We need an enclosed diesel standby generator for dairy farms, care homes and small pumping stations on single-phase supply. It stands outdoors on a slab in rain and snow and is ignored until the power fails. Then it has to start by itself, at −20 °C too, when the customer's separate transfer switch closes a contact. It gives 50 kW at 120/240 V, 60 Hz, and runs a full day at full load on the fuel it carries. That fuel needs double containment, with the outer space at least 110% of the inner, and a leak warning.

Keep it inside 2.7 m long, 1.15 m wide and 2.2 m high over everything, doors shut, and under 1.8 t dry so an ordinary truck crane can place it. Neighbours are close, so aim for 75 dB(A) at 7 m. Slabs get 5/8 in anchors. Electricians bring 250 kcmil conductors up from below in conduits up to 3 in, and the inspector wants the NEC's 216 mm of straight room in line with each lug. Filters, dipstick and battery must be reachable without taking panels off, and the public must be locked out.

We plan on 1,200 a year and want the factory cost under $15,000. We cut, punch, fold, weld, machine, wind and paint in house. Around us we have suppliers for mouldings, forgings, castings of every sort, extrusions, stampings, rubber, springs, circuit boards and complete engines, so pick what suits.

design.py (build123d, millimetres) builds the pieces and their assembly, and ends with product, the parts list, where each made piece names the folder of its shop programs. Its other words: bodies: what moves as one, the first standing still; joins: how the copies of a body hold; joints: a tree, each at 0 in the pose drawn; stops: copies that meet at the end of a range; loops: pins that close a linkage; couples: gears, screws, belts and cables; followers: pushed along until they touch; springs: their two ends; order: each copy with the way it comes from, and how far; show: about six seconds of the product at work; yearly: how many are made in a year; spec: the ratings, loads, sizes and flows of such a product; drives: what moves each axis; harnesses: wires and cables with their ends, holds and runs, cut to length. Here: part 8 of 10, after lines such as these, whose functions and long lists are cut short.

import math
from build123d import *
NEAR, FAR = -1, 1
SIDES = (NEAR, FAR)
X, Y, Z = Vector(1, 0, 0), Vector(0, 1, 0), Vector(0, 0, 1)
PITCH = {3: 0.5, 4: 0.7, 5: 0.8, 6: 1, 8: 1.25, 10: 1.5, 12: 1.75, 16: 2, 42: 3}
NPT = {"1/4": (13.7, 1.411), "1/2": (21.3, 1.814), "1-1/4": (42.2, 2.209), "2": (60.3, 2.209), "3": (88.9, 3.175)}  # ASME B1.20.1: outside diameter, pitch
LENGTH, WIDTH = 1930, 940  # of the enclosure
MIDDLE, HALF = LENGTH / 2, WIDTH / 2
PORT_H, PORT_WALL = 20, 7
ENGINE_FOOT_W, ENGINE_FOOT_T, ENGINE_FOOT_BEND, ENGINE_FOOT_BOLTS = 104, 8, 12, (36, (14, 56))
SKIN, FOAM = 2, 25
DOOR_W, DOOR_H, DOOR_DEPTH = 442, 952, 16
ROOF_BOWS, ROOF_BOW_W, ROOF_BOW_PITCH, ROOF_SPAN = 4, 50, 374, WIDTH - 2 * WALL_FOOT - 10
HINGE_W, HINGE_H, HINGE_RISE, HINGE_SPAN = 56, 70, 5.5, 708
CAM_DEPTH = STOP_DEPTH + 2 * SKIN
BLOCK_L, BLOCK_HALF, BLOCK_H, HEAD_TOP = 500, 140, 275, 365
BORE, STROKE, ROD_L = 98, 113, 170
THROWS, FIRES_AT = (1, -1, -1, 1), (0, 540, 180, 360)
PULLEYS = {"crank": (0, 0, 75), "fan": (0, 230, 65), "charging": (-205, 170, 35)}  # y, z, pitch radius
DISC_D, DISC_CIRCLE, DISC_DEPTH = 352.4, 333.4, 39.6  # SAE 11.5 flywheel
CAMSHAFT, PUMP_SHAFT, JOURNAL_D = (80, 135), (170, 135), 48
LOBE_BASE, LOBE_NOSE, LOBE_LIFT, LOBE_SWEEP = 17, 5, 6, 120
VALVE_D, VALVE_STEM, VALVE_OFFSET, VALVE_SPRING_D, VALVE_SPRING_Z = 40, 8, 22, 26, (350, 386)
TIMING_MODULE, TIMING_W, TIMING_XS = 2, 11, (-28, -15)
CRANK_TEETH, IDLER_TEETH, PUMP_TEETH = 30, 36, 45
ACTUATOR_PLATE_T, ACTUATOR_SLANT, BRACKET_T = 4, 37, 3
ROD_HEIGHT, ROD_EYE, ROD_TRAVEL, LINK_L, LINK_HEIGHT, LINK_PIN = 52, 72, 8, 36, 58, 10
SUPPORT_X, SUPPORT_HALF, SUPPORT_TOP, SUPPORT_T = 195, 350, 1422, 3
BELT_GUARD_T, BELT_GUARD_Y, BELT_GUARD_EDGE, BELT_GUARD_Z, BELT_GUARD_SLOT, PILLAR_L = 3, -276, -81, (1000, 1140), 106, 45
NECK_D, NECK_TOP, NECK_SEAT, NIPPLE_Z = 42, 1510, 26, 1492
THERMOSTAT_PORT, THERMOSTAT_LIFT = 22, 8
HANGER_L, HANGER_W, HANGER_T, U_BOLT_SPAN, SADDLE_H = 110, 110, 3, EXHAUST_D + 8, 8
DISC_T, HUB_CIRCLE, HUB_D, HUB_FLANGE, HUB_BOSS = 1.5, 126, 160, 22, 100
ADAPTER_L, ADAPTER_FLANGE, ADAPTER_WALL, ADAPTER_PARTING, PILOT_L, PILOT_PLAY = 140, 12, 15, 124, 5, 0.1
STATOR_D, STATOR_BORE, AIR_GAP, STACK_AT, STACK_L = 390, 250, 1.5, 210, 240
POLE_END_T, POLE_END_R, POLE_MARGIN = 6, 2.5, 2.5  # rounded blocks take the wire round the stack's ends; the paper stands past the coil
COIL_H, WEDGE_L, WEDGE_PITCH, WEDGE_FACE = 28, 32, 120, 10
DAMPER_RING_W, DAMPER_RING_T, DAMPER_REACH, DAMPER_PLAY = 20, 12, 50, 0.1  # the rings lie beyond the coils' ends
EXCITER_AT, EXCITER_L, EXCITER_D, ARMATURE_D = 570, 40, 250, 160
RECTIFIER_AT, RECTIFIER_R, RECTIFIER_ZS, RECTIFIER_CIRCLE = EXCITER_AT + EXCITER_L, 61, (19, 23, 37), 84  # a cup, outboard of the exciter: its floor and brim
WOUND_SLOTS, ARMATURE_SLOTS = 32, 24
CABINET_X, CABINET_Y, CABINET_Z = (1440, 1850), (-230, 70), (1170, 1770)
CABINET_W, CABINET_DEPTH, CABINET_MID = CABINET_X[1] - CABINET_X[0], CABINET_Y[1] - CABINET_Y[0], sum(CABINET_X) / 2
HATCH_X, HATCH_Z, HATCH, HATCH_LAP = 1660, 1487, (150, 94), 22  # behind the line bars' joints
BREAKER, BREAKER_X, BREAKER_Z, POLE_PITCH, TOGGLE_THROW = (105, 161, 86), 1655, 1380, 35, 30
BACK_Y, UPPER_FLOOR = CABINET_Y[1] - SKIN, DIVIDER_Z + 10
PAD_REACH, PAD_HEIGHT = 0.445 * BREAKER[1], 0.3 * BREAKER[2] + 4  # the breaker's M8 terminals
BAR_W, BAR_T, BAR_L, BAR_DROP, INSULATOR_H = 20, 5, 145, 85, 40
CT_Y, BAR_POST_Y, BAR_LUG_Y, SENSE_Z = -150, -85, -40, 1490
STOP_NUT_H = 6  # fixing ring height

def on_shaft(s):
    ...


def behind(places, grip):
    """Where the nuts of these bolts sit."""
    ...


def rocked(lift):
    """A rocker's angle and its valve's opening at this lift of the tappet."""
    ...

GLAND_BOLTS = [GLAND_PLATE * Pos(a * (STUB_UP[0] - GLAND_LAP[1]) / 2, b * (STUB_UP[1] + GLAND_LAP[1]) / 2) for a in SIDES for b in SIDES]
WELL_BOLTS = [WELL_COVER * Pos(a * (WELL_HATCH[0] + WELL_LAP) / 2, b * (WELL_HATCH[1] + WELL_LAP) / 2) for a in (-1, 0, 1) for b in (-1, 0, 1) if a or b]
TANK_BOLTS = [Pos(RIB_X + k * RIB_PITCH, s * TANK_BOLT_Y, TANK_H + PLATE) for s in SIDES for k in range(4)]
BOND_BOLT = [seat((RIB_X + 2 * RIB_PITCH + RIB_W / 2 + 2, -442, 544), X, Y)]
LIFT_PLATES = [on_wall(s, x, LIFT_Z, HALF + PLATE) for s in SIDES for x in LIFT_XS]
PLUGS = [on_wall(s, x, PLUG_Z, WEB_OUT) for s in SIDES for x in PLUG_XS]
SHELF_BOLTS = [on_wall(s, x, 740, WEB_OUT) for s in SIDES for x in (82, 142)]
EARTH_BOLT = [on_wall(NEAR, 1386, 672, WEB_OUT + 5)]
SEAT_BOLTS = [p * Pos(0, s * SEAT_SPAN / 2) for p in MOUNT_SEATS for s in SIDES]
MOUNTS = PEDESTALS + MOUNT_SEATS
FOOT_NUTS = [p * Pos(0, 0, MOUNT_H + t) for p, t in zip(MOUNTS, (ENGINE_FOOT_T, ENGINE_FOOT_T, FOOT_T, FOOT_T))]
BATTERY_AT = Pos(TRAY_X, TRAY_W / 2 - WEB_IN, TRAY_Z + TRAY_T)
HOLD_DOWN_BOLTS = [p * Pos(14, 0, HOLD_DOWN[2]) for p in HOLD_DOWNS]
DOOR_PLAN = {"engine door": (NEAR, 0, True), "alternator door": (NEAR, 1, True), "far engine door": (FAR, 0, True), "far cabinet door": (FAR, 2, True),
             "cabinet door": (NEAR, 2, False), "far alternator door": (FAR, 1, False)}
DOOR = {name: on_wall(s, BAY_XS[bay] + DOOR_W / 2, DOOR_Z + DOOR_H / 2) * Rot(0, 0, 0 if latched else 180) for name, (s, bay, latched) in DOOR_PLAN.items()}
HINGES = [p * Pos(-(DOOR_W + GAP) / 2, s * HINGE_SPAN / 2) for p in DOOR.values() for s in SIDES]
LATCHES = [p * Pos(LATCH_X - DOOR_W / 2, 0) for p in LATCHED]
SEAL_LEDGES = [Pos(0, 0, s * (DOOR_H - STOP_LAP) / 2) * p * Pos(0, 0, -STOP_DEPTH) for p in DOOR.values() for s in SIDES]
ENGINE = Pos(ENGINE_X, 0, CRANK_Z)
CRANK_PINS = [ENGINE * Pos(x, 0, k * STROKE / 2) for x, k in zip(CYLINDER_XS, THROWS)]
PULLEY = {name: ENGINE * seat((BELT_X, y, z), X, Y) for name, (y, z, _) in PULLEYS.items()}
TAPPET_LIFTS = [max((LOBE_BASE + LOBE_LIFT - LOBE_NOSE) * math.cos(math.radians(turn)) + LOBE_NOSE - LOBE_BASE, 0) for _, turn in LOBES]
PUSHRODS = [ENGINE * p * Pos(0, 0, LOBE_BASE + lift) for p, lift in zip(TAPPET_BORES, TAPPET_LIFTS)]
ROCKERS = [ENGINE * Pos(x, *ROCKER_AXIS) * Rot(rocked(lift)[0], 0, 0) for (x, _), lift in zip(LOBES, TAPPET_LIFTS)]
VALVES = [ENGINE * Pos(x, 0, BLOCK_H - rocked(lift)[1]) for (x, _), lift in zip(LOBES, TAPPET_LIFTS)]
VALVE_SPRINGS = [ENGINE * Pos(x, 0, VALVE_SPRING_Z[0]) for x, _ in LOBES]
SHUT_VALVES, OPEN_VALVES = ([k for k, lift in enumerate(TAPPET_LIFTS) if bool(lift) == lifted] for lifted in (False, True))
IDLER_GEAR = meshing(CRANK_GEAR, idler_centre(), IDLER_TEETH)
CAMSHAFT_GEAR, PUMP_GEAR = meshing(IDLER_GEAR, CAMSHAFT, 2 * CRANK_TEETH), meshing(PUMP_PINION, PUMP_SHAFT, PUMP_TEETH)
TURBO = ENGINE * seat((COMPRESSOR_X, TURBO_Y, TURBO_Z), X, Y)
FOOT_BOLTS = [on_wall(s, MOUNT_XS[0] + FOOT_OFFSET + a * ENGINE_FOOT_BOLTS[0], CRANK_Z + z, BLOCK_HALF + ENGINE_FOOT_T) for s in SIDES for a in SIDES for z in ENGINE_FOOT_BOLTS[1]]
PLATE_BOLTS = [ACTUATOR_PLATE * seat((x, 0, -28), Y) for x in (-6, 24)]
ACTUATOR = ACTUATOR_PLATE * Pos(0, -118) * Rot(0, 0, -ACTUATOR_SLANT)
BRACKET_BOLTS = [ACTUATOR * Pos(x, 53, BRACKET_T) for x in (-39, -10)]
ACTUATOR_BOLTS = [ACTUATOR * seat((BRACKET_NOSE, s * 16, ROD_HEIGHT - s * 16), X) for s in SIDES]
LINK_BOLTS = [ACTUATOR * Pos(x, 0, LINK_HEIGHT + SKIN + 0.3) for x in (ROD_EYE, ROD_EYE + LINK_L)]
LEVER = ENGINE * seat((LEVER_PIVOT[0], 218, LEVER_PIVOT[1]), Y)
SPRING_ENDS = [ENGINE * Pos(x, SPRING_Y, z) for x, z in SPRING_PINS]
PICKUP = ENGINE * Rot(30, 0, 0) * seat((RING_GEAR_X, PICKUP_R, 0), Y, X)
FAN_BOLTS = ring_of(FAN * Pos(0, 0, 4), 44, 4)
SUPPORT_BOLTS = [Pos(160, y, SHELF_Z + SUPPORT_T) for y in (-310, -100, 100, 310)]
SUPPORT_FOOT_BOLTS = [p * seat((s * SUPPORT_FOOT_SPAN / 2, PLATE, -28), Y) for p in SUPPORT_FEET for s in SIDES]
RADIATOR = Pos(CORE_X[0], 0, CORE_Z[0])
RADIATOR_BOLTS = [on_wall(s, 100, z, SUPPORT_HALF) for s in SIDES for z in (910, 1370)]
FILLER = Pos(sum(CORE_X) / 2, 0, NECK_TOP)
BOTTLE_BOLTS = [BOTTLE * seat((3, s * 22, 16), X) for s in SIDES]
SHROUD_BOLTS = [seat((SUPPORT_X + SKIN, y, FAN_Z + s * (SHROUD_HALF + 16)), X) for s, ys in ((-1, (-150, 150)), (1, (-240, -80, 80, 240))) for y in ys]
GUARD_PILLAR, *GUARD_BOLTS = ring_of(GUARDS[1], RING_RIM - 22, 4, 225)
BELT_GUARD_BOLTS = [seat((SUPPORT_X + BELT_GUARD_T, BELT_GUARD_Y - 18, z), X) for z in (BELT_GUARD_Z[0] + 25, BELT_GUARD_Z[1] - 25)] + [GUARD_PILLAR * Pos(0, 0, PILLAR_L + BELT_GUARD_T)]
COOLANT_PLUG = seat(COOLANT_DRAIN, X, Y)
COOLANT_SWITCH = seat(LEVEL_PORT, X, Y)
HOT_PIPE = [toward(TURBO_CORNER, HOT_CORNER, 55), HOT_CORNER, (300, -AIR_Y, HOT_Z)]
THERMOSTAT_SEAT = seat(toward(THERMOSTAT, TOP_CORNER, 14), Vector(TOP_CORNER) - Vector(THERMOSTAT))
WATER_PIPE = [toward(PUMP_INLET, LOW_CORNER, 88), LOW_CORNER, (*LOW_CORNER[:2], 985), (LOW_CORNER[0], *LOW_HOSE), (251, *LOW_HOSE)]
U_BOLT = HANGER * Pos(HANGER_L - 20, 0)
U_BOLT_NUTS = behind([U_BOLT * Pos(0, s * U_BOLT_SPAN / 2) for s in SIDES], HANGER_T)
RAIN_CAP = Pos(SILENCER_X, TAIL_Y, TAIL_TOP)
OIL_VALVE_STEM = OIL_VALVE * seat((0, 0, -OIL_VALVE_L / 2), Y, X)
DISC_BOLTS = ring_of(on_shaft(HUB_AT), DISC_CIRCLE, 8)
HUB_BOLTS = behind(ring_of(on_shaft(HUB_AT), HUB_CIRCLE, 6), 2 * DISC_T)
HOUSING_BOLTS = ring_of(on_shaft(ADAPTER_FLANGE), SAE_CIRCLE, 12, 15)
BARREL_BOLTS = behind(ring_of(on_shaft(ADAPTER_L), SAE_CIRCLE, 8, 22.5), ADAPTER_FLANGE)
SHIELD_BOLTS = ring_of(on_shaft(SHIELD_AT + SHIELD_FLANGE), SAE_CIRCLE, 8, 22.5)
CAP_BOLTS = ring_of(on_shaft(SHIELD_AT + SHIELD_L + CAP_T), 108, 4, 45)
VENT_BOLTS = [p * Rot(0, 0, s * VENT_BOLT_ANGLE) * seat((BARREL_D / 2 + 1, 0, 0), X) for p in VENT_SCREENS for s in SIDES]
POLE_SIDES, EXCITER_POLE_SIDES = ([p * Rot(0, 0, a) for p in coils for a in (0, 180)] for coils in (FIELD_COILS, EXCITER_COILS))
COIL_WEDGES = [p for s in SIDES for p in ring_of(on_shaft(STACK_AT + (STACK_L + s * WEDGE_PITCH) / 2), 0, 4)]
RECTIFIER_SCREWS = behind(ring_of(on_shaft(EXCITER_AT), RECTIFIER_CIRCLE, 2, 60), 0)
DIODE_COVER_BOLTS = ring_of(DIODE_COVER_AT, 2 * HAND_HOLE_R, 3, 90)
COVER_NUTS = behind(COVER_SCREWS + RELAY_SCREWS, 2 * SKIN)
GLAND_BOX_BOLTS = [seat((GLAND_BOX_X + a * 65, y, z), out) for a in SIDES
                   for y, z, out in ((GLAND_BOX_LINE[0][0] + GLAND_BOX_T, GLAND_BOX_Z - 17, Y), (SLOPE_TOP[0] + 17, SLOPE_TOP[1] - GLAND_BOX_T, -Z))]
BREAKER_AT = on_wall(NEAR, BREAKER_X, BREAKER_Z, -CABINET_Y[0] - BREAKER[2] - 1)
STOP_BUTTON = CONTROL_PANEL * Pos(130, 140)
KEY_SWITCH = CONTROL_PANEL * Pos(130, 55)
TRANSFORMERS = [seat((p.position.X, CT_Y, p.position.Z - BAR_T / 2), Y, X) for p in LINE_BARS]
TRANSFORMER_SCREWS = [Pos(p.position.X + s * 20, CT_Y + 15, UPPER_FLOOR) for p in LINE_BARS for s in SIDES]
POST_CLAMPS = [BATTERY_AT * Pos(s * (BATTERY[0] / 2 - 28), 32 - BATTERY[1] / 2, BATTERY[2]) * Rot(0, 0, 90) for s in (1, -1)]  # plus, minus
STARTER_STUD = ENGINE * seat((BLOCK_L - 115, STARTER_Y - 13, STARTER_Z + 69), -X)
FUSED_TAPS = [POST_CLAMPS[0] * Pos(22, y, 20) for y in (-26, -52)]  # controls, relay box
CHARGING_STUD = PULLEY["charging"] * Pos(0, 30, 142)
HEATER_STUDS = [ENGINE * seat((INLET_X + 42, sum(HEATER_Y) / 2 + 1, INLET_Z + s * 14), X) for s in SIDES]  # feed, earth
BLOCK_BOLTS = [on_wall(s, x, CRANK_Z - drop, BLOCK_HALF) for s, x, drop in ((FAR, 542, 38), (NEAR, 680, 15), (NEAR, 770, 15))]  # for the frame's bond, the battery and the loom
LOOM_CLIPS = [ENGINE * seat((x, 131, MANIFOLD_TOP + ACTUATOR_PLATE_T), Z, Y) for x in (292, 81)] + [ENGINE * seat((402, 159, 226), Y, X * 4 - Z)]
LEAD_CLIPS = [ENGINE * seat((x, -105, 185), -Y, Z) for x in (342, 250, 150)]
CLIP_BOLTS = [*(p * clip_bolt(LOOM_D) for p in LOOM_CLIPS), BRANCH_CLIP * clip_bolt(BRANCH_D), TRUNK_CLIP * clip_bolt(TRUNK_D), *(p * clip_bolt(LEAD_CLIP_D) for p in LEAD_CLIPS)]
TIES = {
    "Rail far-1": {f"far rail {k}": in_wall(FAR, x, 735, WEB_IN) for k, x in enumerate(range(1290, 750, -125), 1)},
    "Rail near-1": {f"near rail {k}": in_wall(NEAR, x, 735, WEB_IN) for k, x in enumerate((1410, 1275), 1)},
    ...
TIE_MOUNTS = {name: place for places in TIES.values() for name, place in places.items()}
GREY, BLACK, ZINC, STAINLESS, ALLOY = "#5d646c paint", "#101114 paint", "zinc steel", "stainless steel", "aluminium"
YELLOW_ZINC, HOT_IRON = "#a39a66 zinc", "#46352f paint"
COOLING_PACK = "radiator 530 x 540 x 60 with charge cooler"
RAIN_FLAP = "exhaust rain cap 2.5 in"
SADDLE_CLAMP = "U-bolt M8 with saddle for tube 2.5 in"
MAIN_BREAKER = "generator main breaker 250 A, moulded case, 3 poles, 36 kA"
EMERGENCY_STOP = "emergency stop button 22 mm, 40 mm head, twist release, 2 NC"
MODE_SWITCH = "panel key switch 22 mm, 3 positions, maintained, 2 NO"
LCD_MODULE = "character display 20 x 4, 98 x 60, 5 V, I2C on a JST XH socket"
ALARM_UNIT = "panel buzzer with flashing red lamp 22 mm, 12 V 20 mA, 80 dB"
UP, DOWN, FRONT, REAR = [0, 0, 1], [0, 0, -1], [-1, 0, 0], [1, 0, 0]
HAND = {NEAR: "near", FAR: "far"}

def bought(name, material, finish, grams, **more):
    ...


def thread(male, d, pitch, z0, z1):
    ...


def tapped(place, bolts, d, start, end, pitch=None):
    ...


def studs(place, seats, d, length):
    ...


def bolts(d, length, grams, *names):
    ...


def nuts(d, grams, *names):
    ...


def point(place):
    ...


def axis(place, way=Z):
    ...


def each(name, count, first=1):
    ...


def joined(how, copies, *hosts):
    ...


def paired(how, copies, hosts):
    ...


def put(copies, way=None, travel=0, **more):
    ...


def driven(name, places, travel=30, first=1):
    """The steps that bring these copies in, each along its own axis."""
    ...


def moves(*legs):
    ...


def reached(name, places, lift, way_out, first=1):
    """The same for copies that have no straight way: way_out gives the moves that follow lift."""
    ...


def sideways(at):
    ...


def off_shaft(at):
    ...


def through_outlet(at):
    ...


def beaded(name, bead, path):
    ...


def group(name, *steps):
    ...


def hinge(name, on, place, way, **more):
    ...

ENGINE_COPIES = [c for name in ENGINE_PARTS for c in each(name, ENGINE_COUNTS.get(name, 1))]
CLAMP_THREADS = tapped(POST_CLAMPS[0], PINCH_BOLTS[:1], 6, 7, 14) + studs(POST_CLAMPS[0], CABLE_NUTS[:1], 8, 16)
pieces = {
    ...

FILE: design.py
    "Intake hose": bought("rubber elbow 70, 90 degrees", "rubber EPDM", "black rubber", 180, flexible=True),
    "Turbo hose": bought("charge air elbow hose 54", "silicone", "black rubber", 130, flexible=True),
    "Cooler hose": bought("charge air hose 54 x 130", "silicone", "black rubber", 110, flexible=True),
    "Upper hose": bought("radiator elbow hose 38", "rubber EPDM", "black rubber", 250, flexible=True),
    "Pump hose": bought("coolant hose 38 x 64", "rubber EPDM", "black rubber", 40, flexible=True),
    "Lower hose": bought("coolant hose 38 x 140", "rubber EPDM", "black rubber", 88, flexible=True),
    "Supply hose": bought("fuel hose 10 x 17 x 650", "rubber NBR", "black rubber", 120, flexible=True),
    "Return hose": bought("fuel hose 10 x 17 x 580", "rubber NBR", "black rubber", 105, flexible=True),
    "Air clip": bought("worm drive hose clip 50-70", "stainless steel 304", STAINLESS, 20, flexible=True),
    "Water clip": bought("worm drive hose clip 32-50", "stainless steel 304", STAINLESS, 16, flexible=True),
    "Intake clip": bought("worm drive hose clip 70-90", "stainless steel 304", STAINLESS, 24, flexible=True),
    "Small clip": bought("worm drive hose clip 12-20", "stainless steel 304", STAINLESS, 2.7, flexible=True),
    "Exhaust clamp": bought("stepped exhaust band clip 2.5 in", "stainless steel 304", "blackened steel", 100, flexible=True),
    "Exhaust bellows": bought("exhaust bellows 2.5 in x 360", "stainless steel 304", "blackened steel", 1100),
    "Exhaust lagging": bought("exhaust blanket for tube 2.5 in, 15 x 530, with lacing wire", "glass fibre felt", "#b9bcc0 cloth", 480),
    "Bellows lagging": bought("exhaust blanket for pipe and bellows 2.5 in, 15 x 534, with lacing wire", "glass fibre felt", "#b9bcc0 cloth", 680),
    "Silencer lagging": bought("weatherproof exhaust blanket for silencer 200 x 700, 13 thick, with end bonnets and lacing wire", "glass fibre felt", "#b9bcc0 cloth", 1700),
    "Slide bush": bought("flanged spacer bush 8.4 x 12 x 3.3, flange 24 x 2, stainless", "stainless steel 304", STAINLESS, 8),
    "U bolt": bought(SADDLE_CLAMP, "stainless steel 304", STAINLESS, 80, threads=[t | {"male": True} for t in tapped(U_BOLT, U_BOLT_NUTS, 8, 10, HANGER_T - 18)]),
    "Pipe saddle": bought(SADDLE_CLAMP, "stainless steel 304", STAINLESS, 110),
    "Rain cap collar": bought(RAIN_FLAP, "steel", ZINC, 80),
    "Rain cap flap": bought(RAIN_FLAP, "steel", ZINC, 60),
    "Fan": bought("pusher fan blade 457, 7 blades", "PA6-GF30", "black plastic", 1100),
    "Radiator": bought(COOLING_PACK, ALLOY, BLACK, 17000, threads=tapped(RADIATOR, RADIATOR_BOLTS, 8, SUPPORT_T, 24)
                       + [t | {"male": True} for t in tapped(RADIATOR, [FILLER], NECK_D, 0, 8)] + tapped(RADIATOR, [COOLANT_PLUG], NPT["1/4"][0], 0, 14, NPT["1/4"][1])
                       + tapped(RADIATOR, [COOLANT_SWITCH], NPT["1/2"][0], 0, 14, NPT["1/2"][1])),
    "Coolant level switch": bought("side-entry coolant float switch 1/2 NPT, 12 V 0.5 A, to 125 C", "stainless steel 304", STAINLESS, 80, threads=thread(True, *NPT["1/2"], 3, -12)),
    "Coolant plug": bought("wing drain plug 1/4 NPT", "brass", "brass", 45, threads=thread(True, *NPT["1/4"], 2, -10)),
    "Guard pillar": bought("hex spacer M6 x 45, male and female", "steel", ZINC, 31, threads=thread(True, 6, PITCH[6], -PITCH[6], -12) + thread(False, 6, PITCH[6], PILLAR_L, PILLAR_L - 12)),
    "Radiator cap": bought("radiator screw cap 1 bar", "steel", ZINC, 120, threads=thread(False, NECK_D, PITCH[NECK_D], 0, -8)),
    "Overflow bottle": bought("coolant overflow bottle 1 L", "HDPE", "white plastic", 160),
    "Overflow hose": bought("coolant hose 10 x 17 x 400", "rubber EPDM", "black rubber", 70, flexible=True),
    "Charge cooler": bought(COOLING_PACK, ALLOY, BLACK, 6500),
    "Rotating rectifier": bought("rotating rectifier, six stud diodes 25 A 800 V, brass inserts M6", "PBT-GF30", "red plastic", 550),
    "Rectifier screw": {"bought": "ISO4762 M6x55"},
    "Hub key": bought("parallel key 18 x 11 x 56, DIN 6885 A", "steel C45", "steel", 81),
    "Lead boot": bought("rubber sleeve 54 x 60 x 90", "rubber CR", "black rubber", 60, flexible=True),
    "Lead grommet": bought("diaphragm rubber grommet for a 90 mm hole, pierced 60, 2 mm panel", "rubber EPDM", "black rubber", 20),
    "Bearing inner ring": {"bought": "BEARING 6308"},
    "Bearing outer ring": {"bought": "BEARING 6308"},
    "Breaker case": bought(MAIN_BREAKER, "BMC", "dark grey plastic", 1270),
    "Breaker toggle": bought(MAIN_BREAKER, "BMC", "black plastic", 20),
    "Breaker pads": bought(MAIN_BREAKER, "silver-plated copper", "silver", 76.6,
                           threads=tapped(Pos(), [Pos(k * POLE_PITCH, s * PAD_REACH, PAD_HEIGHT) for k in (-1, 0, 1) for s in SIDES], 8, 0, 4)),
    "Stop button body": bought(EMERGENCY_STOP, "pa6", "black plastic", 14, threads=thread(True, 22, 1.5, -13, -0.5)),
    "Stop button head": bought(EMERGENCY_STOP, "pa6", "red plastic", 14),
    "Stop button nut": bought(EMERGENCY_STOP, "pa6", "grey plastic", 4, threads=thread(False, 22, 1.5, -8, -2)),
    "Stop button contacts": bought(EMERGENCY_STOP, "pa6", "grey plastic", 28),
    "Key switch head": bought(MODE_SWITCH, "pa6", "black plastic", 12, threads=thread(True, 22, 1.5, -2, -16)),
    "Key switch lock": bought(MODE_SWITCH, "zinc alloy", "chrome", 24),
    "Key switch nut": bought(MODE_SWITCH, "pa6", "grey plastic", 2.5, threads=thread(False, 22, 1.5, -2, -7)),
    "Key switch contacts": bought(MODE_SWITCH, "pa6", "grey plastic", 31),
    "Keypad": bought("self-adhesive membrane keypad 122 x 36, four keys, JST XH socket", "PET", "dark grey plastic", 8),
    "Alarm buzzer": bought(ALARM_UNIT, "PC", "red plastic", 22, threads=thread(True, 22, 1.5, -20, -0.5)),
    "Alarm nut": bought(ALARM_UNIT, "pa6", "black plastic", 2, threads=thread(False, 22, 1.5, 0, STOP_NUT_H)),
    "Insulator": bought("busbar insulator 40 high M8", "BMC", "red plastic", 75, threads=thread(False, 8, PITCH[8], 0, 14) + thread(False, 8, PITCH[8], INSULATOR_H, INSULATOR_H - 14)),
    "Current transformer": bought("current transformer 250/5 with leads, window 30.5 x 10.5", "PC", "black plastic", 300, threads=tapped(TRANSFORMERS[0], TRANSFORMER_SCREWS[:2], 5, SKIN, 14)),
    "Load lug": bought("screw lug 35 to 150 mm2, M8", ALLOY, "tin", 45),
    "Bar screw": bought("socket screw M8 x 18 with captive conical washer", "steel, class 8.8", ZINC, 15, threads=thread(True, 8, PITCH[8], -PITCH[8], -16)),
    "Lead bolt": bought("hex bolt M8 x 30 with captive conical washer", "steel, class 8.8", ZINC, 19, threads=thread(True, 8, PITCH[8], -PITCH[8], -28)),
    "Lead nut": bought("hex nut M8 with captive conical washer", "steel, class 8", ZINC, 8, threads=thread(False, 8, PITCH[8], 0, 8.8)),
    "DIN rail": bought("slotted DIN rail 35 x 7.5, 96 long", "steel", ZINC, 34),
    "Site breaker": bought("circuit breaker 1-pole C10 230 V", "pa6", "light grey plastic", 110),
    "Regulator breaker": bought("circuit breaker 1-pole C4 230 V", "pa6", "light grey plastic", 110),
    "Terminal": bought("DIN rail terminal 4 mm2", "pa6", "grey plastic", 10),
    "Earth terminal": bought("DIN rail earth terminal 4 mm2", "pa6", "green plastic", 14),
    "End stop": bought("DIN rail end stop, snap-on", "pa6", "grey plastic", 6),
    "Display board": bought(LCD_MODULE, "FR4", "green", 24),
    "Display bezel": bought(LCD_MODULE, "steel", BLACK, 25),
    "Display screen": bought(LCD_MODULE, "glass", "#1e3fae plastic", 24),
    "Standoff": {"bought": "STANDOFF M3x10"}, "Board screw": {"bought": "ISO7045 M3x6"},
    "Grommet": bought("rubber grommet for a 35 mm hole, 35 x 28, 2 mm panel", "rubber EPDM", "black rubber", 5),
    "Tie mount": bought("weld-on cable tie mount 22 x 10", "steel", BLACK, 4.5),
    "Loom clip": bought("rubber-lined P-clip 21, M6", "steel", "black rubber", 14),
    "Trunk clip": bought("rubber-lined P-clip 31, M6", "steel", "black rubber", 19),
    "Branch clip": bought("rubber-lined P-clip 15.5, M6", "steel", "black rubber", 12),
    "Lead clip": bought("rubber-lined P-clip 8.5, M6", "steel", "black rubber", 8),
    "Plus clamp": bought("battery post clamp +, stud M8, two taps M6 with fuses 15 A and 60 A", "brass", "tin", 220, threads=CLAMP_THREADS + studs(POST_CLAMPS[0], FUSED_TAPS, 6, 11)),
    "Plus boot": bought("push-on insulating boot for a fused battery clamp", "TPE", "red rubber", 35),
    "Minus clamp": bought("battery post clamp -, stud M8", "brass", "tin", 125, threads=CLAMP_THREADS),
    **bolts(6, 10, 7, "Actuator bolt", "Shroud bolt", "Guard bolt", "Alternator cover bolt", "Bottle bolt", "Well bolt", "Stand screw", "Link bolt"),
    **bolts(6, 16, 8.3, "Wall bolt", "Hood bolt", "Cap bolt", "Cabinet bolt", "Pinch bolt", "Plate bolt", "Clip bolt"),
    **bolts(6, 25, 10, "Hold down bolt"),
    **bolts(8, 12, 14, "Insulator bolt", "Frame bond bolt"),
    **bolts(8, 20, 17.1, "Bonding bolt", "Frame bolt", "Fan bolt", "Support bolt", "Exhaust bolt", "Stand bolt", "Earth stud", "Ground bolt"),
    **bolts(10, 25, 32, "Earth bolt", "Foot bolt", "Housing bolt", "Barrel bolt"),
    **bolts(12, 25, 48, "Hub bolt"),
    **bolts(16, 40, 120, "Tank bolt"),
    **nuts(5, 2, "Jamb nut", "Rain cap nut"), **nuts(6, 3.6, "Roof nut", "Guard nut", "Stud nut", "Vent nut"),
    **nuts(8, 7.9, "Exhaust nut", "Earth nut", "Cable nut"), **nuts(12, 23, "Mount nut"), **nuts(16, 53, "Tank nut"),
    **{name: {"bought": "ISO7380 M5x12", "finish": STAINLESS} for name in ("Jamb screw", "Rain cap screw", "Cabinet screw", "Sense screw")},
    **{name: {"bought": "ISO7380 M6x12", "finish": STAINLESS} for name in ("Wrap screw", "Cover screw", "Relay screw")},
    "Disc bolt": {"bought": "ISO4762 M10x20"}, "Breaker screw": {"bought": "ISO4762 M5x65"},
    "Hood nut": {"bought": "CLINCH M6"}, "Cover nut": {"bought": "CLINCH M6"},
    "Frame nut": bought("hexagon weld nut M8, DIN 929", "steel", BLACK, 5.5, threads=thread(False, 8, PITCH[8], 0, 6.5)),
    **{name: bought("stainless blind rivet 4.8 x 10, dome, grip 3 to 5", "stainless steel 304", STAINLESS, 2.3, set=True) for name in ("Jamb rivet", "Door rivet", "Latch rivet")},
}
pieces["Engine block"]["threads"] = tapped(ENGINE, FOOT_BOLTS, 10, ENGINE_FOOT_T, 29) + tapped(ENGINE, BLOCK_BOLTS, 8, 0, 24) + tapped(ENGINE, CLIP_BOLTS[5:], 6, 1.6, 18)
pieces["Tappet cover"]["threads"] = tapped(ENGINE, CLIP_BOLTS[2:4], 6, 1.6, 18)
pieces["Oil filter head"]["threads"] = tapped(ENGINE, CLIP_BOLTS[4:5], 6, 1.6, 18)
pieces["Intake manifold"]["threads"] = tapped(ENGINE, PLATE_BOLTS + CLIP_BOLTS[:2], 6, ACTUATOR_PLATE_T + 1.6, 18)
pieces["Flywheel housing"]["threads"] = tapped(ENGINE, HOUSING_BOLTS, 10, ADAPTER_FLANGE, 34) + tapped(ENGINE, [PICKUP], 16, 0, 13, 1.5)
pieces["Flywheel"]["threads"] = tapped(on_shaft(-DISC_DEPTH), DISC_BOLTS, 10, 2 * DISC_T, 26)
pieces["Fan pulley"]["threads"] = tapped(PULLEY["fan"], FAN_BOLTS, 8, 4, 24)
pieces["Governor lever"]["threads"] = tapped(ENGINE, LINK_BOLTS[1:], 6, 0, 12)
pieces["Starter"]["threads"] = studs(ENGINE, [STARTER_STUD], 8, 18)
pieces["Intake heater"]["threads"] = studs(ENGINE, HEATER_STUDS, 6, 10)
pieces["Charging alternator"]["threads"] = studs(PULLEY["charging"], [CHARGING_STUD], 6, 14)
pieces["Rotating rectifier"]["threads"] = tapped(on_shaft(RECTIFIER_AT), RECTIFIER_SCREWS, 6, EXCITER_L, EXCITER_L + RECTIFIER_ZS[0])
pieces["Foot bolt"]["finish"] = YELLOW_ZINC
pieces["Fan belt"]["flexible"] = pieces["Governor spring"]["flexible"] = True
for name, size in (("Small coupling", "1/2"), ("Port coupling", "2"), ("Relief coupling", "3")):
    pieces[name]["threads"] = thread(False, *NPT[size], 0, -PORT_H)

DOOR_COPIES = each("Louvred door", 4) + each("Plain door", 2)
DOOR_OPEN = {"engine door": 172, "alternator door": 166, "far engine door": 172, "far cabinet door": 180, "cabinet door": 180, "far alternator door": 172}
SHUTS_OVER = {"cabinet door": "alternator door", "far alternator door": "far cabinet door"}

bodies = {
    "frame": ["Tank side near-1"],
    "crank": ["Crankshaft-1", "Flywheel-1", "Crank pulley-1", *each("Drive disc", 2), "Drive hub-1", *each("Hub bolt", 6), *each("Disc bolt", 8), "Rotor shaft-1", "Rotor fan-1",
              "Hub key-1", "Rotor core-1", *each("Field coil", 4), *each("Damper bar", 20), *each("Damper ring", 2), *each("Coil wedge", 8),
              *each("Pole liner", 8), *each("Pole end", 8), *each("Armature liner", ARMATURE_SLOTS), *each("Armature wedge", ARMATURE_SLOTS),
              "Rotating rectifier-1", *each("Rectifier screw", 2), "Exciter armature core-1", "Exciter armature winding-1", "Bearing inner ring-1"],
    "fan": ["Fan pulley-1", "Pump impeller-1", "Fan-1", *each("Fan bolt", 4)],
    "charging": ["Charging pulley-1"],
    "idler": ["Idler gear-1"],
    "camshaft": ["Camshaft-1"],
    "injection drive": ["Injection gear-1"],
    "turbo": ["Turbo rotor-1"],
    "thermostat": ["Thermostat valve-1"],
    "rain cap": ["Rain cap flap-1"],
    "oil drain": ["Oil valve ball-1"],
    "breaker": ["Breaker toggle-1"],
    "stop button": ["Stop button head-1"],
    "key switch": ["Key switch lock-1"],
    "actuator": ["Actuator rod-1", "Link bolt-1"],
    "governor link": ["Governor link-1"],
    "governor lever": ["Governor lever-1", "Link bolt-2"],
}
joints = [
    *[hinge(name, "frame", PULLEY[name], Z) for name in PULLEYS],
    *[hinge(name, "frame", ENGINE * Pos(x, *centre), X) for name, x, centre in (("idler", TIMING_XS[0], IDLER_GEAR[0]), ("camshaft", 0, CAMSHAFT), ("injection drive", 0, PUMP_SHAFT))],
    hinge("turbo", "frame", TURBO, Z, holds_by="load"),
    hinge("thermostat", "frame", THERMOSTAT_SEAT, -Z, range=[0, THERMOSTAT_LIFT], holds_by=["Thermostat seat-1", "Thermostat valve-1"]) | {"type": "slide"},
    hinge("rain cap", "frame", RAIN_CAP * Pos(45, 0, 4), Y, range=[0, 80], holds_by="load"),
    hinge("oil drain", "frame", OIL_VALVE_STEM, Z, range=[0, 90], holds_by=["Oil valve-1", "Oil valve ball-1"]),
    hinge("breaker", "frame", BREAKER_AT * Pos(0, 0, BREAKER[2] - 26), X, range=[0, TOGGLE_THROW], holds_by=["Breaker case-1", "Breaker toggle-1"]),
    hinge("stop button", "frame", STOP_BUTTON, -Z, range=[0, 5], holds_by=["Stop button body-1", "Stop button head-1"]) | {"type": "slide"},
    hinge("key switch", "frame", KEY_SWITCH, Z, range=[-45, 45], holds_by=["Key switch head-1", "Key switch lock-1"]),  # auto, off, manual
    hinge("actuator", "frame", ACTUATOR * Pos(15, 0, ROD_HEIGHT), -X, range=[0, ROD_TRAVEL]) | {"type": "slide"},
    hinge("governor link", "actuator", LINK_BOLTS[0], Z),
    hinge("governor lever", "frame", LEVER, Z),
]
stops = [{"joint": "breaker", "at": at, "between": ["Breaker toggle-1", "Breaker case-1"]} for at in (0, TOGGLE_THROW)]
stops += [{"joint": "actuator", "at": at, "between": ["Actuator rod-1", "Governor actuator-1"]} for at in (0, ROD_TRAVEL)]
stops += [{"joint": "thermostat", "at": at, "between": ["Thermostat valve-1", "Thermostat seat-1"]} for at in (0, THERMOSTAT_LIFT)]
loops, door_steps = [{"between": ["governor link", "governor lever"], "at": point(LINK_BOLTS[1]), "axis": axis(LINK_BOLTS[1])}], []
for k, pin in enumerate(CRANK_PINS, 1):
    bodies |= {f"rod {k}": [f"Connecting rod-{k}", f"Rod shell-{k}"], f"piston {k}": [f"Piston-{k}", *each("Piston ring", 3, 3 * k - 2)]}
    joints += [hinge(f"rod {k}", "crank", pin, X), hinge(f"piston {k}", "frame", pin * Pos(0, 0, ROD_L), Z * -THROWS[k - 1], range=[0, STROKE]) | {"type": "slide"}]
    loops.append({"between": [f"rod {k}", f"piston {k}"], "at": point(pin * Pos(0, 0, ROD_L)), "axis": REAR})
couples = [{"follows": name, "drive": "crank", "between": [f"{name.capitalize()} pulley-1", "Crank pulley-1"], "belt": "Fan belt-1"} for name in ("fan", "charging")]
couples += [{"follows": "idler", "drive": "crank", "ratio": -CRANK_TEETH / IDLER_TEETH, "between": ["Idler gear-1", "Crankshaft-1"]},
            {"follows": "camshaft", "drive": "idler", "ratio": -IDLER_TEETH / CAMSHAFT_GEAR[1], "between": ["Camshaft-1", "Idler gear-1"]},
            {"follows": "injection drive", "drive": "camshaft", "ratio": -1, "between": ["Injection gear-1", "Camshaft-1"]}]
followers, springs = [], [{"copy": "Governor spring-1", "from": ["frame", point(SPRING_ENDS[0])], "to": ["governor lever", point(SPRING_ENDS[1])]}]
for k, spring in zip(SHUT_VALVES + OPEN_VALVES, each("Valve spring", len(SHUT_VALVES)) + each("Open valve spring", len(OPEN_VALVES))):
    train = (("Pushrod", "slide", PUSHRODS[k], Z), ("Rocker", "hinge", ROCKERS[k], X), ("Valve", "slide", VALVES[k], -Z))
    driver = "Camshaft-1"
    for (name, kind, place, way), drawn, full in zip(train, (TAPPET_LIFTS[k], *rocked(TAPPET_LIFTS[k])), (LOBE_LIFT, *rocked(LOBE_LIFT))):
        body, copy = f"{name.lower()} {k + 1}", f"{name}-{k + 1}"
        bodies[body] = [copy]
        joints.append(hinge(body, "frame", place, way, range=[-drawn, full - drawn]) | {"type": kind})
        followers.append({"joint": body, "between": [copy, driver], "toward": -1})
        driver = copy
    springs.append({"copy": spring, "from": ["frame", point(VALVE_SPRINGS[k])], "to": [body, point(VALVES[k] * Pos(0, 0, VALVE_SPRING_Z[1] - BLOCK_H))]})
for k, (name, (side, _, latched)) in enumerate(DOOR_PLAN.items()):
    out, inward, leaves = [0, side, 0], [0, -side, 0], each("Hinge door leaf", 2, 2 * k + 1)
    lining = f"Door lining-{k + 1}" if latched else f"Plain door lining-{k - 3}"
    bodies[name] = [DOOR_COPIES[k], lining, *leaves, *each("Door rivet", 4, 4 * k + 1)]
    steps = [put(DOOR_COPIES[k]), *[put([leaf, leaf.replace("door", "jamb")], out, 20) for leaf in leaves], put(each("Door rivet", 4, 4 * k + 1), out, 15)]
    first = {f"{name} latch": 90} if latched else {f"{SHUTS_OVER[name]} latch": 90, SHUTS_OVER[name]: 90}
    joints.append(hinge(name, "frame", HINGES[2 * k] * Pos(0, 0, HINGE_RISE), -Y, range=[0, DOOR_OPEN[name]], after=first))
    stops.append({"joint": name, "at": 0, "between": [DOOR_COPIES[k], f"Door seal-{k + 1}"]})
    to_hinge = Vector(axis(DOOR[name], -X))
    if latched:
        latch = [f"Latch dish-{k + 1}", f"Latch handle-{k + 1}"]
        bodies[name] += [latch[0], *each("Latch rivet", 4, 4 * k + 1)]
        bodies[f"{name} latch"] = latch[1:]
        steps += [put(latch, path=moves(Y * 19 * side, to_hinge * 25, Y * 40 * side)), put(each("Latch rivet", 4, 4 * k + 1), out, 15)]
        joints.append(hinge(f"{name} latch", name, LATCHES[k], -Z, range=[0, 90], holds_by=latch))
        stops += [{"joint": f"{name} latch", "at": at, "between": latch[::-1]} for at in (0, 90)]
    hooked = {"at": point(DOOR[name] * Pos(DOOR_W / 2 - 21, 0, -CAM_DEPTH)), "axis": axis(DOOR[name], Y), "angle": 2.5}  # the free edge goes in first
    door_steps += [group(name, *steps, put(lining, inward, 60)), put(f"@{name}", turn=hooked, path=moves(to_hinge * 17, Y * 80 * side)),
                   put(each("Jamb rivet", 4, 4 * k + 1), out, 15)]

TANK_SIDES, RAILS = ("Tank side near-1", "Tank side far-1"), ("Rail near-1", "Rail far-1")
HOSE_ENDS = {  # each hose with its two clips and what they hold it on
    "Cooler hose-1": (("Air clip-1", "Charge cooler-1"), ("Air clip-2", "Charge pipe-1")),
    "Cooler hose-2": (("Air clip-3", "Charge cooler-1"), ("Air clip-4", "Intake elbow-1")),
    "Turbo hose-1": (("Air clip-5", "Compressor housing-1"), ("Air clip-6", "Charge pipe-1")),
    "Upper hose-1": (("Water clip-1", "Thermostat housing-1"), ("Water clip-2", "Radiator-1")),
    "Pump hose-1": (("Water clip-3", "Water pump-1"), ("Water clip-4", "Water pipe-1")),
    "Lower hose-1": (("Water clip-5", "Radiator-1"), ("Water clip-6", "Water pipe-1")),
    "Intake hose-1": (("Intake clip-1", "Air cleaner-1"), ("Intake clip-2", "Compressor housing-1")),
    "Supply hose-1": (("Small clip-1", "Dip tube-1"), ("Small clip-2", "Inlet banjo-1")),
    "Return hose-1": (("Small clip-3", "Dip tube-2"), ("Small clip-4", "Return banjo-1")),
    "Overflow hose-1": (("Small clip-5", "Radiator-1"), ("Small clip-6", "Overflow bottle-1")),
    "Oil hose-1": (("Small clip-7", "Sump banjo-1"), ("Small clip-8", "Oil valve-1"))}
EXHAUST_LAPS = (("Turbine housing-1", "Exhaust socket-1"), ("Exhaust elbow-1", "Exhaust bellows-1"), ("Exhaust bellows-1", "Exhaust pipe-1"), ("Exhaust pipe-1", "Silencer inlet-1"))
STRIKE_HOSTS = ("Post near-1", "Mullion-1", "Side panel far-1", "Mullion-2")
SEAL_LEDGE_HOSTS = dict(zip(each("Seal ledge", len(SEAL_LEDGES)), (f"{name} {HAND[s]}-1" for s, _, _ in DOOR_PLAN.values() for name in ("Sill", "Header"))))
GROMMET_HOSTS = ("Cabinet shell-1", "Cabinet shell-1", "Cabinet deck-1", "Cabinet deck-1", "Cabinet floor-1")
TIE_COPY = dict(zip(TIE_MOUNTS, each("Tie mount", len(TIE_MOUNTS))))

joins = [
    # Tank and frame: MIG, the tank's seams continuous and air-tested, its ribs stitched
    *joined("weld", [*each("Tank rib", 2), "Tank earth rib-1", "Tank gusset-1", "Small coupling-3"], TANK_SIDES[0]),
    *joined("weld", [*each("Tank rib", 3, 3), "Tank gusset-2"], TANK_SIDES[1]),
    *joined("weld", ["Basin-1", "Well end-1", "Tank lid-1"], *TANK_SIDES), ["Tank lid-1", "Well end-1", "weld"],
    *joined("weld", [*each("Tank brace", 3), "Tank brace-7", "Tank lid-1"], "Basin-1"),
    *joined("weld", [*each("Tank brace", 3, 4), "Inner tank-1", *each("Inner tank end", 2), *each("Small coupling", 2), *each("Port coupling", 4), *each("Relief coupling", 2)], "Tank lid-1"),
    *joined("weld", each("Inner tank end", 2) + each("Tank stay", 6), "Inner tank-1"),
    *[[f"Tank stay-{k + 1}", f"Tank brace-{4 + k // 2}", "weld"] for k in range(6)],
    *paired("weld", each("Wall stiffener", 14), ["Inner tank-1"] * 6 + ["Inner tank end-1"] * 2 + ["Inner tank end-2"] * 2 + ["Basin-1"] * 4),
    *joined("weld", each("Frame end", 2) + each("Mount bearer", 2) + ["Stand bearer-1"], *RAILS),
    *paired("weld", each("Stand bracket", 3), (*RAILS, RAILS[1])), *joined("weld", each("Frame nut", 4, 5), "Mount bearer-2"),
    *joined("weld", [*each("Lifting plate", 2), "Battery tray-1"], RAILS[0]), *joined("weld", each("Lifting plate", 2, 3), RAILS[1]),
    *joined("weld", each("Mount pedestal", 2), "Mount bearer-1"), *paired("weld", each("Mount pedestal", 2), RAILS),
    *joined("snap", each("Rail plug", 2), RAILS[0]), *joined("snap", each("Rail plug", 2, 3), RAILS[1]),
    *paired("weld", each("Engine foot gusset", 2), [f"Engine foot {HAND[s]}-1" for s in SIDES]), *joined("weld", ["Bracket gusset-1", "Bracket strap-1"], "Actuator bracket-1"),
    ["Stand brace-1", "Cabinet stand-1", "weld"], *joined("weld", each("Gland box side", 2), "Gland box-1"),
    # Enclosure and cabinet: spot welds, clinch nuts, self-adhesive foam
    *paired("weld", each("Latch strike", 4), STRIKE_HOSTS), *joined("weld", each("Screen rib", 2), "Hood screen-1"),
    *paired("weld", SEAL_LEDGE_HOSTS, SEAL_LEDGE_HOSTS.values()), *joined("weld", each("Roof bow", ROOF_BOWS), "Roof-1"), *joined("glue", each("Roof lining", ROOF_BOWS + 1), "Roof-1"),
    *joined("weld", ["Cabinet floor-1", "Cabinet deck-1", "Cabinet top-1", "Breaker bridge-1"], "Cabinet shell-1"), *joined("weld", each("Rail bracket", 2), "Breaker bridge-1"),
    *joined("press", each("Standoff", 10), "Cabinet shell-1"), *joined("press", each("Standoff", 4, 11), "Control panel-1"),
    *joined("snap", [*each("Site breaker", 2), *each("Terminal", 2), *each("Earth terminal", 2), *each("End stop", 2)], "DIN rail-1"),
    *joined("snap", [*each("Regulator breaker", 3), *each("Terminal", 4, 3), *each("End stop", 2, 3)], "DIN rail-2"),
    *paired("snap", each("Grommet", 5), GROMMET_HOSTS), ["Lead grommet-1", "Cabinet floor-1", "snap"], ["Vent grommet-1", "End wall-1", "snap"],
    *joined("weld", each("Vent stay", 2), "Header far-1"), ["Keypad-1", "Control panel-1", "glue"],
    *[[TIE_COPY[name], host, "weld"] for host, places in TIES.items() for name in places],
    *joined("clamp", ["Plus clamp-1", "Minus clamp-1"], "Battery-1"), ["Plus boot-1", "Plus clamp-1", "press"],
    *joined("press", each("Cover nut", len(COVER_NUTS)), "Cabinet shell-1"), ["Key switch contacts-1", "Key switch head-1", "clamp"],
    *joined("press", each("Hood nut", 13), "Hood side near-1"), *joined("press", each("Hood nut", 13, 14), "Hood side far-1"),
    *paired("glue", each("Door lining", 4) + each("Plain door lining", 2), DOOR_COPIES),
    *paired("glue", each("Panel lining", 2) + each("Post lining", 2) + each("Hood side lining", 2), [f"{n} {HAND[s]}-1" for n in ("Side panel", "Post", "Hood side") for s in SIDES]),
    *paired("glue", ["Hood lining-1", "Duct seal-1", "Display window-1"], ["Hood wrap-1", "Front wall-1", "Control panel-1"]),
    *paired("glue", each("Door seal", 6), ["Post near-1", "Post near-1", "Post far-1", "End wall-1", "End wall-1", "Post far-1"]),
    # Cooling and exhaust: TIG
    *joined("weld", each("Support foot", 2), "Radiator support-1"), *joined("weld", each("Frame nut", 4), "Radiator shelf-1"), ["Exhaust socket-1", "Exhaust elbow-1", "weld"],
    *joined("weld", each("Air bead", 2), "Charge pipe-1"), *joined("weld", each("Water bead", 2), "Water pipe-1"),
    *joined("weld", ["Fan shroud-1", "Ring flange-1"], "Fan ring-1"), ["Ring foot-1", "Fan shroud-1", "weld"], *paired("weld", each("Guard rim", 2) + each("Guard rib", 2), 2 * each("Fan guard", 2)),
    *joined("weld", [*each("Silencer end", 2), "Silencer baffle-1", "Silencer inlet-1", "Tailpipe-1"], "Silencer shell-1"),
    *joined("weld", ["Silencer baffle-1", "Ported baffle-1"], "Transfer tube-1"),
    *[[hose_copy, other, "clamp"] for hose_copy, ends in HOSE_ENDS.items() for end in ends for other in end],
    *[[f"Exhaust clamp-{k}", copy, "clamp"] for k, lap in enumerate(EXHAUST_LAPS, 1) for copy in lap],
    ["Rain cap collar-1", "Tailpipe-1", "clamp"], ["Exhaust lagging-1", "Exhaust elbow-1", "tie"], ["Bellows lagging-1", "Exhaust bellows-1", "tie"], ["Silencer lagging-1", "Silencer shell-1", "tie"],
    # Alternator: shrink fits; glue is the impregnating varnish
    *joined("press", ["Drive hub-1", "Rotor fan-1", "Rotor core-1", "Exciter armature core-1", "Bearing inner ring-1"], "Rotor shaft-1"),
    *joined("braze", each("Damper bar", 20), *each("Damper ring", 2)), *joined("press", each("Damper bar", 20), "Rotor core-1"), ["Lead boot-1", "Lead neck-1", "glue"],
    *joined("weld", [*each("Barrel ring", 2), *each("Barrel foot", 2), "Sling lug-1", "Lead neck-1"], "Stator barrel-1"),
    ["Stator core-1", "Stator barrel-1", "press"], ["Exciter field core-1", "End shield-1", "press"],
    *joined("glue", each("Pole liner", 8) + each("Pole end", 8), "Rotor core-1"), *joined("glue", each("Exciter pole liner", 16) + each("Exciter pole end", 16), "Exciter field core-1"),
    *[[f"{coil_name}-{k // 2 + 1}", f"{liner}-{k + 1}", "glue"] for coil_name, liner, count in (("Field coil", "Pole liner", 8), ("Exciter field coil", "Exciter pole liner", 16)) for k in range(count)],
    *paired("glue", each("Coil wedge", 8), 2 * each("Field coil", 4)),
    *joined("glue", each("Slot liner", WOUND_SLOTS) + each("Slot wedge", WOUND_SLOTS), "Stator core-1", "Stator winding-1"),
    *joined("glue", each("Armature liner", ARMATURE_SLOTS) + each("Armature wedge", ARMATURE_SLOTS), "Exciter armature core-1", "Exciter armature winding-1"),
]

TO_NEAR, TO_FAR = [0, NEAR, 0], [0, FAR, 0]
PAST_OIL_FILTER = moves(Y * 80, X * 70, Y * 300)
PAST_NEUTRAL_LINK = (X * 40, Y * -WIDTH)
WEDGE_WAY = (STACK_L - WEDGE_PITCH + POLE_END_T - POLE_END_R + DAMPER_REACH - DAMPER_RING_T) / 2  # from the gap between the liners' ends and a damper ring
BUFFERS = {k: [f"Mount {part}-{k}" for part in ("lower plate", "rubber", "upper plate")] for k in range(1, 5)}


def mounts_on(host):
    return [put(TIE_COPY[name], axis(place), 20) for name, place in TIES[host].items()]

def pole_ends(name, sides):
    return driven(name, [p * Rot(-90, 0, 0) for p in sides], 60)


def out_of_cabinet(at):
    return [X * (CABINET_MID - at.X) / 8, Y * -WIDTH]


def through_hatch(at):
    clear = max(at.X, CABINET_X[0] + 30) + 1
    return [Vector(clear - at.X, BACK_Y - 15 - at.Y, 0), Vector(HATCH_X - clear, 0, HATCH_Z - at.Z), Y * 100]


def from_behind_bridge(at):
    return [Z * (SENSE_Z - at.Z), Y * -WIDTH]


tank_steps = [
    put("Basin-1"), put([*each("Tank brace", 3), "Tank brace-7", *each("Wall stiffener", 4, 11)], UP, 650),
    put(TANK_SIDES[0], TO_NEAR, 100), put(TANK_SIDES[1], TO_FAR, 100), put("Well end-1", REAR, 100),
    put([*each("Tank rib", 2), "Tank earth rib-1", "Tank gusset-1", "Small coupling-3"], TO_NEAR, 80), put([*each("Tank rib", 3, 3), "Tank gusset-2"], TO_FAR, 80),
    group("tank shell", put("Inner tank-1"), put(each("Wall stiffener", 6), UP, 600)),
    *[group(f"tank end {k}", put(f"Inner tank end-{k}"), put(each("Wall stiffener", 2, 5 + 2 * k), way, 40)) for k, way in ((1, REAR), (2, FRONT))],
    group("inner tank", put("Tank lid-1"), put([*each("Small coupling", 2), *each("Port coupling", 4), *each("Relief coupling", 2)], UP, 40),
          put(each("Tank brace", 3, 4), DOWN, 50), put(each("Tank stay", 6), DOWN, 50), put("@tank shell", DOWN, 600),
          put("@tank end 1", FRONT, 80), put("@tank end 2", REAR, 180)),
    put("@inner tank", UP, 650),
    put("Drain plug-1", TO_NEAR, 50), put(["Fill neck-1", "Level gauge-1", "Vent bush-1", "Leak switch-1", *each("Emergency vent", 2), *each("Dip tube", 2)], UP, 650),
    put("Bonding strap-1", REAR, 30), *driven("Bonding bolt", BOND_BOLT), put("Gland gasket-1", UP, 30), put("Gland plate-1", UP, 30),
    put("Well cover-1", REAR, 30), *driven("Well bolt", WELL_BOLTS + GLAND_BOLTS),
]
frame_steps = [
    group("shelf", put("Radiator shelf-1"), put(each("Frame nut", 4), DOWN, 50)),
    group("base frame", put(RAILS[0]), put([*each("Frame end", 2), *each("Mount bearer", 2), "Stand bearer-1", "Battery tray-1"], TO_FAR, 50), put(RAILS[1], TO_FAR, 50),
          put(each("Stand bracket", 3), UP, 120), put(each("Frame nut", 4, 5), DOWN, 50),
          put(each("Mount pedestal", 2), UP, 120), *mounts_on(RAILS[0]), *mounts_on(RAILS[1]), *driven("Lifting plate", LIFT_PLATES, 80), put("@shelf", path=[[60, 0, 0], [0, 0, 100]]), *driven("Frame bolt", SHELF_BOLTS),
          *[put(BUFFERS[k], UP, 150) for k in (1, 2)], put(each("Mount nut", 2), path=moves(Z * -40, X * -100))),
    put("@base frame", UP, 300), *driven("Rail plug", PLUGS, 80), *reached("Tank bolt", TANK_BOLTS, 42, sideways), *reached("Tank nut", behind(TANK_BOLTS, 0), 32, sideways),
    *[step for k in (3, 4) for step in (group(f"mount {k}", put(f"Mount seat-{k - 2}"), put(BUFFERS[k], UP, 50), put(f"Mount nut-{k}", DOWN, 40)), put(f"@mount {k}", UP, 150))],
    *driven("Frame bolt", SEAT_BOLTS, first=len(SHELF_BOLTS) + 1),
    put("Earth lug-1", TO_NEAR, 70), *driven("Earth bolt", EARTH_BOLT), put(["Oil valve-1", "Oil valve ball-1"], TO_NEAR, 70), put("Oil valve nut-1", TO_FAR, 70),
]
set_steps = [
    group("exciter armature", put("Exciter armature core-1"), put(each("Armature liner", ARMATURE_SLOTS), REAR, 50), put("Exciter armature winding-1", in_place="wound"),
          put(each("Armature wedge", ARMATURE_SLOTS), REAR, 70), put("Rotating rectifier-1", REAR, 40), *driven("Rectifier screw", RECTIFIER_SCREWS, 60)),
    group("poles", put("Rotor core-1"), put(each("Damper bar", 20), REAR, 260), put("Damper ring-1", FRONT, 20), put("Damper ring-2", REAR, 20),
          *reached("Pole liner", POLE_SIDES, 20, lambda at: [X * 320]), *pole_ends("Pole end", POLE_SIDES),
          put(each("Field coil", 4), in_place="wound"),
          *[put(f"Coil wedge-{k}", path=moves(X * (WEDGE_WAY if k > 4 else -WEDGE_WAY), Vector(axis(p * Rot(0, 0, 45), X)) * 60)) for k, p in enumerate(COIL_WEDGES, 1)]),
    group("rotor", put("Rotor shaft-1"), put("@poles", REAR, 520), put("@exciter armature", REAR, 160), put(["Bearing inner ring-1", "Bearing outer ring-1"], REAR, 40),
          put("Rotor fan-1", FRONT, 150), put("Hub key-1", TO_FAR, 20), put("Drive hub-1", FRONT, 90), put("Drive disc-2", FRONT, 20), put("Drive disc-1", FRONT, 20), *driven("Hub bolt", HUB_BOLTS)),
    group("wound stator", put("Stator core-1"), put(each("Slot liner", WOUND_SLOTS), REAR, 270), put("Stator winding-1", in_place="wound"), put(each("Slot wedge", WOUND_SLOTS), REAR, 330)),
    group("stator", put("Stator barrel-1"), put("Barrel ring-1", FRONT, 40), put("Barrel ring-2", REAR, 40), put("Barrel foot-1", TO_NEAR, 150), put("Barrel foot-2", TO_FAR, 150),
          put(["Sling lug-1", "Lead neck-1"], UP, 30), *mounts_on("Stator barrel-1"), put("@wound stator", REAR, 420), put("Adapter-1", FRONT, 40), *reached("Barrel bolt", BARREL_BOLTS, 30, off_shaft)),
    group("end shield", put("Exciter field core-1"), put(each("Exciter pole liner", 16), REAR, 60), *pole_ends("Exciter pole end", EXCITER_POLE_SIDES),
          put(each("Exciter field coil", 8), in_place="wound"), put("End shield-1", REAR, 120)),
    group("alternator", put("@stator"), put("@rotor", FRONT, 720), put("@end shield", REAR, 170), *driven("Barrel bolt", SHIELD_BOLTS, first=len(BARREL_BOLTS) + 1),  # built on end, and tested as a unit
          put("Bearing cap-1", REAR, 20), *driven("Cap bolt", CAP_BOLTS), put("Diode cover-1", REAR, 60), *driven("Alternator cover bolt", DIODE_COVER_BOLTS, first=len(VENT_BOLTS) + 1)),
    *[group(f"{HAND[s]} engine foot", put(f"Engine foot {HAND[s]}-1"), put(f"Engine foot gusset-{k + 1}", UP, 200)) for k, s in enumerate(SIDES)],
    group("governor", put("Actuator bracket-1"), put("Bracket gusset-1", TO_FAR, 90), put("Bracket strap-1", TO_FAR, 30),
          put(["Governor actuator-1", "Actuator rod-1"], axis(ACTUATOR, -X), 150), *driven("Actuator bolt", ACTUATOR_BOLTS)),
    group("engine and alternator", put(ENGINE_COPIES),
          put("@near engine foot", TO_NEAR, 60), put("@far engine foot", TO_FAR, 60), *driven("Foot bolt", FOOT_BOLTS),
          put("Actuator plate-1", UP, 300), *driven("Plate bolt", PLATE_BOLTS), put("@governor", TO_FAR, 150), *driven("Actuator bolt", BRACKET_BOLTS, 100, len(ACTUATOR_BOLTS) + 1),
          put("Governor link-1", TO_FAR, 30), *driven("Link bolt", LINK_BOLTS), *driven("Speed pickup", [PICKUP], 50),
          put("Trunk clip-1", path=moves(Z * 20, X * 110, Y * 300)), put("Branch clip-1", path=PAST_OIL_FILTER), *reached("Loom clip", LOOM_CLIPS, 15, sideways), *driven("Lead clip", LEAD_CLIPS),
          *driven("Clip bolt", CLIP_BOLTS[:3], 300), put("Clip bolt-4", path=PAST_OIL_FILTER), *driven("Clip bolt", CLIP_BOLTS[4:], first=5),
          put("@alternator", REAR, 80), *reached("Housing bolt", HOUSING_BOLTS, 30, off_shaft), *reached("Disc bolt", DISC_BOLTS, 85, through_outlet),
          put("Vent screen-1", TO_NEAR, 150), put("Vent screen-2", TO_FAR, 150), *driven("Alternator cover bolt", VENT_BOLTS)),
    put("@engine and alternator", UP, 400), *reached("Mount nut", FOOT_NUTS, 45, sideways, len(MOUNTS) + 1),
]
cooling_steps = [
    beaded("Water pipe", "Water bead", WATER_PIPE), put("@water pipe", FRONT, 500), put("Pump hose-1", in_place="threaded"),
    group("shroud", put("Fan shroud-1"), put("Ring foot-1", REAR, 30), put("Fan ring-1", REAR, 30), put("Ring flange-1", REAR, 30), *mounts_on("Fan shroud-1")),
    group("radiator support", put("Radiator support-1"), put("Support foot-1", TO_NEAR, 20), put("Support foot-2", TO_FAR, 20), put("@shroud", REAR, 50), *driven("Shroud bolt", SHROUD_BOLTS)),
    put("@radiator support", path=moves(Z * 4, X * -8, Z * 16, X * -34, Z * 900)), *reached("Support bolt", SUPPORT_BOLTS, 40, lambda at: [X * -200]), *driven("Support bolt", SUPPORT_FOOT_BOLTS, first=len(SUPPORT_BOLTS) + 1),
    put("Fan-1", FRONT, 320), *driven("Fan bolt", FAN_BOLTS),
    put(["Radiator-1", "Charge cooler-1"], path=moves(X * -68, Z * 20, X * -200)), *driven("Support bolt", RADIATOR_BOLTS, first=len(SUPPORT_BOLTS + SUPPORT_FOOT_BOLTS) + 1),
    put("Radiator cap-1", UP, 30), put("Coolant plug-1", REAR, 30), *reached("Coolant level switch", [COOLANT_SWITCH], 70, lambda at: [Z * 200]),
    *[group(f"{HAND[s]} guard", put(f"Fan guard-{k}"), put(f"Guard rim-{k}", REAR, 20), put(f"Guard rib-{k}", REAR, 20)) for k, s in enumerate(SIDES, 1)],
    put("@near guard", TO_NEAR, 300), put("@far guard", TO_FAR, 400),
    *reached("Guard bolt", GUARD_BOLTS, 11, sideways), *reached("Guard pillar", [GUARD_PILLAR], 13, sideways), *reached("Guard nut", behind([GUARD_PILLAR, *GUARD_BOLTS], 0), 14, sideways),
    put("Belt guard-1", TO_NEAR, 300), *reached("Guard bolt", BELT_GUARD_BOLTS, 14, sideways, len(GUARD_BOLTS) + 1),
    put("Overflow bottle-1", UP, 300), *reached("Bottle bolt", BOTTLE_BOLTS, 12, lambda at: [Z * 300]),
    put(["Turbo hose-1", "Cooler hose-2", "Upper hose-1", "Lower hose-1", "Intake hose-1", "Supply hose-1", "Return hose-1", "Overflow hose-1", "Oil hose-1"], in_place="threaded"),
    beaded("Charge pipe", "Air bead", HOT_PIPE), put("@charge pipe", path=moves((X + Z).normalized() * -35, Y * -300)), put("Cooler hose-1", in_place="threaded"),
    put("Air cleaner-1", UP, 50), group("exhaust elbow", put("Exhaust elbow-1"), put("Exhaust socket-1", DOWN, 40)),
    put("@exhaust elbow", UP, 50), put("Exhaust bellows-1", FRONT, 50), put("Exhaust pipe-1", FRONT, 50),
    put(each("Air clip", 6) + each("Water clip", 6) + each("Intake clip", 2) + each("Small clip", 8) + each("Exhaust clamp", 3), in_place="opened"),
]
electric_steps = [
    *reached("Battery", [BATTERY_AT], 210, sideways), *[put(f"Battery hold down-{k}", path=moves(X * 10 * s, Z * 210, Y * -HALF)) for k, s in ((1, 1), (2, -1))],
    *reached("Hold down bolt", HOLD_DOWN_BOLTS, 160, sideways),
    group("gland box", put("Gland box-1"), put("Gland box side-1", FRONT, 20), put("Gland box side-2", REAR, 20)),
    group("stand", put("Cabinet stand-1"), put("Stand brace-1", FRONT, 80), *mounts_on("Cabinet stand-1"), put("@gland box", REAR, 260), *reached("Stand screw", GLAND_BOX_BOLTS, 15, lambda at: [X * 250])),
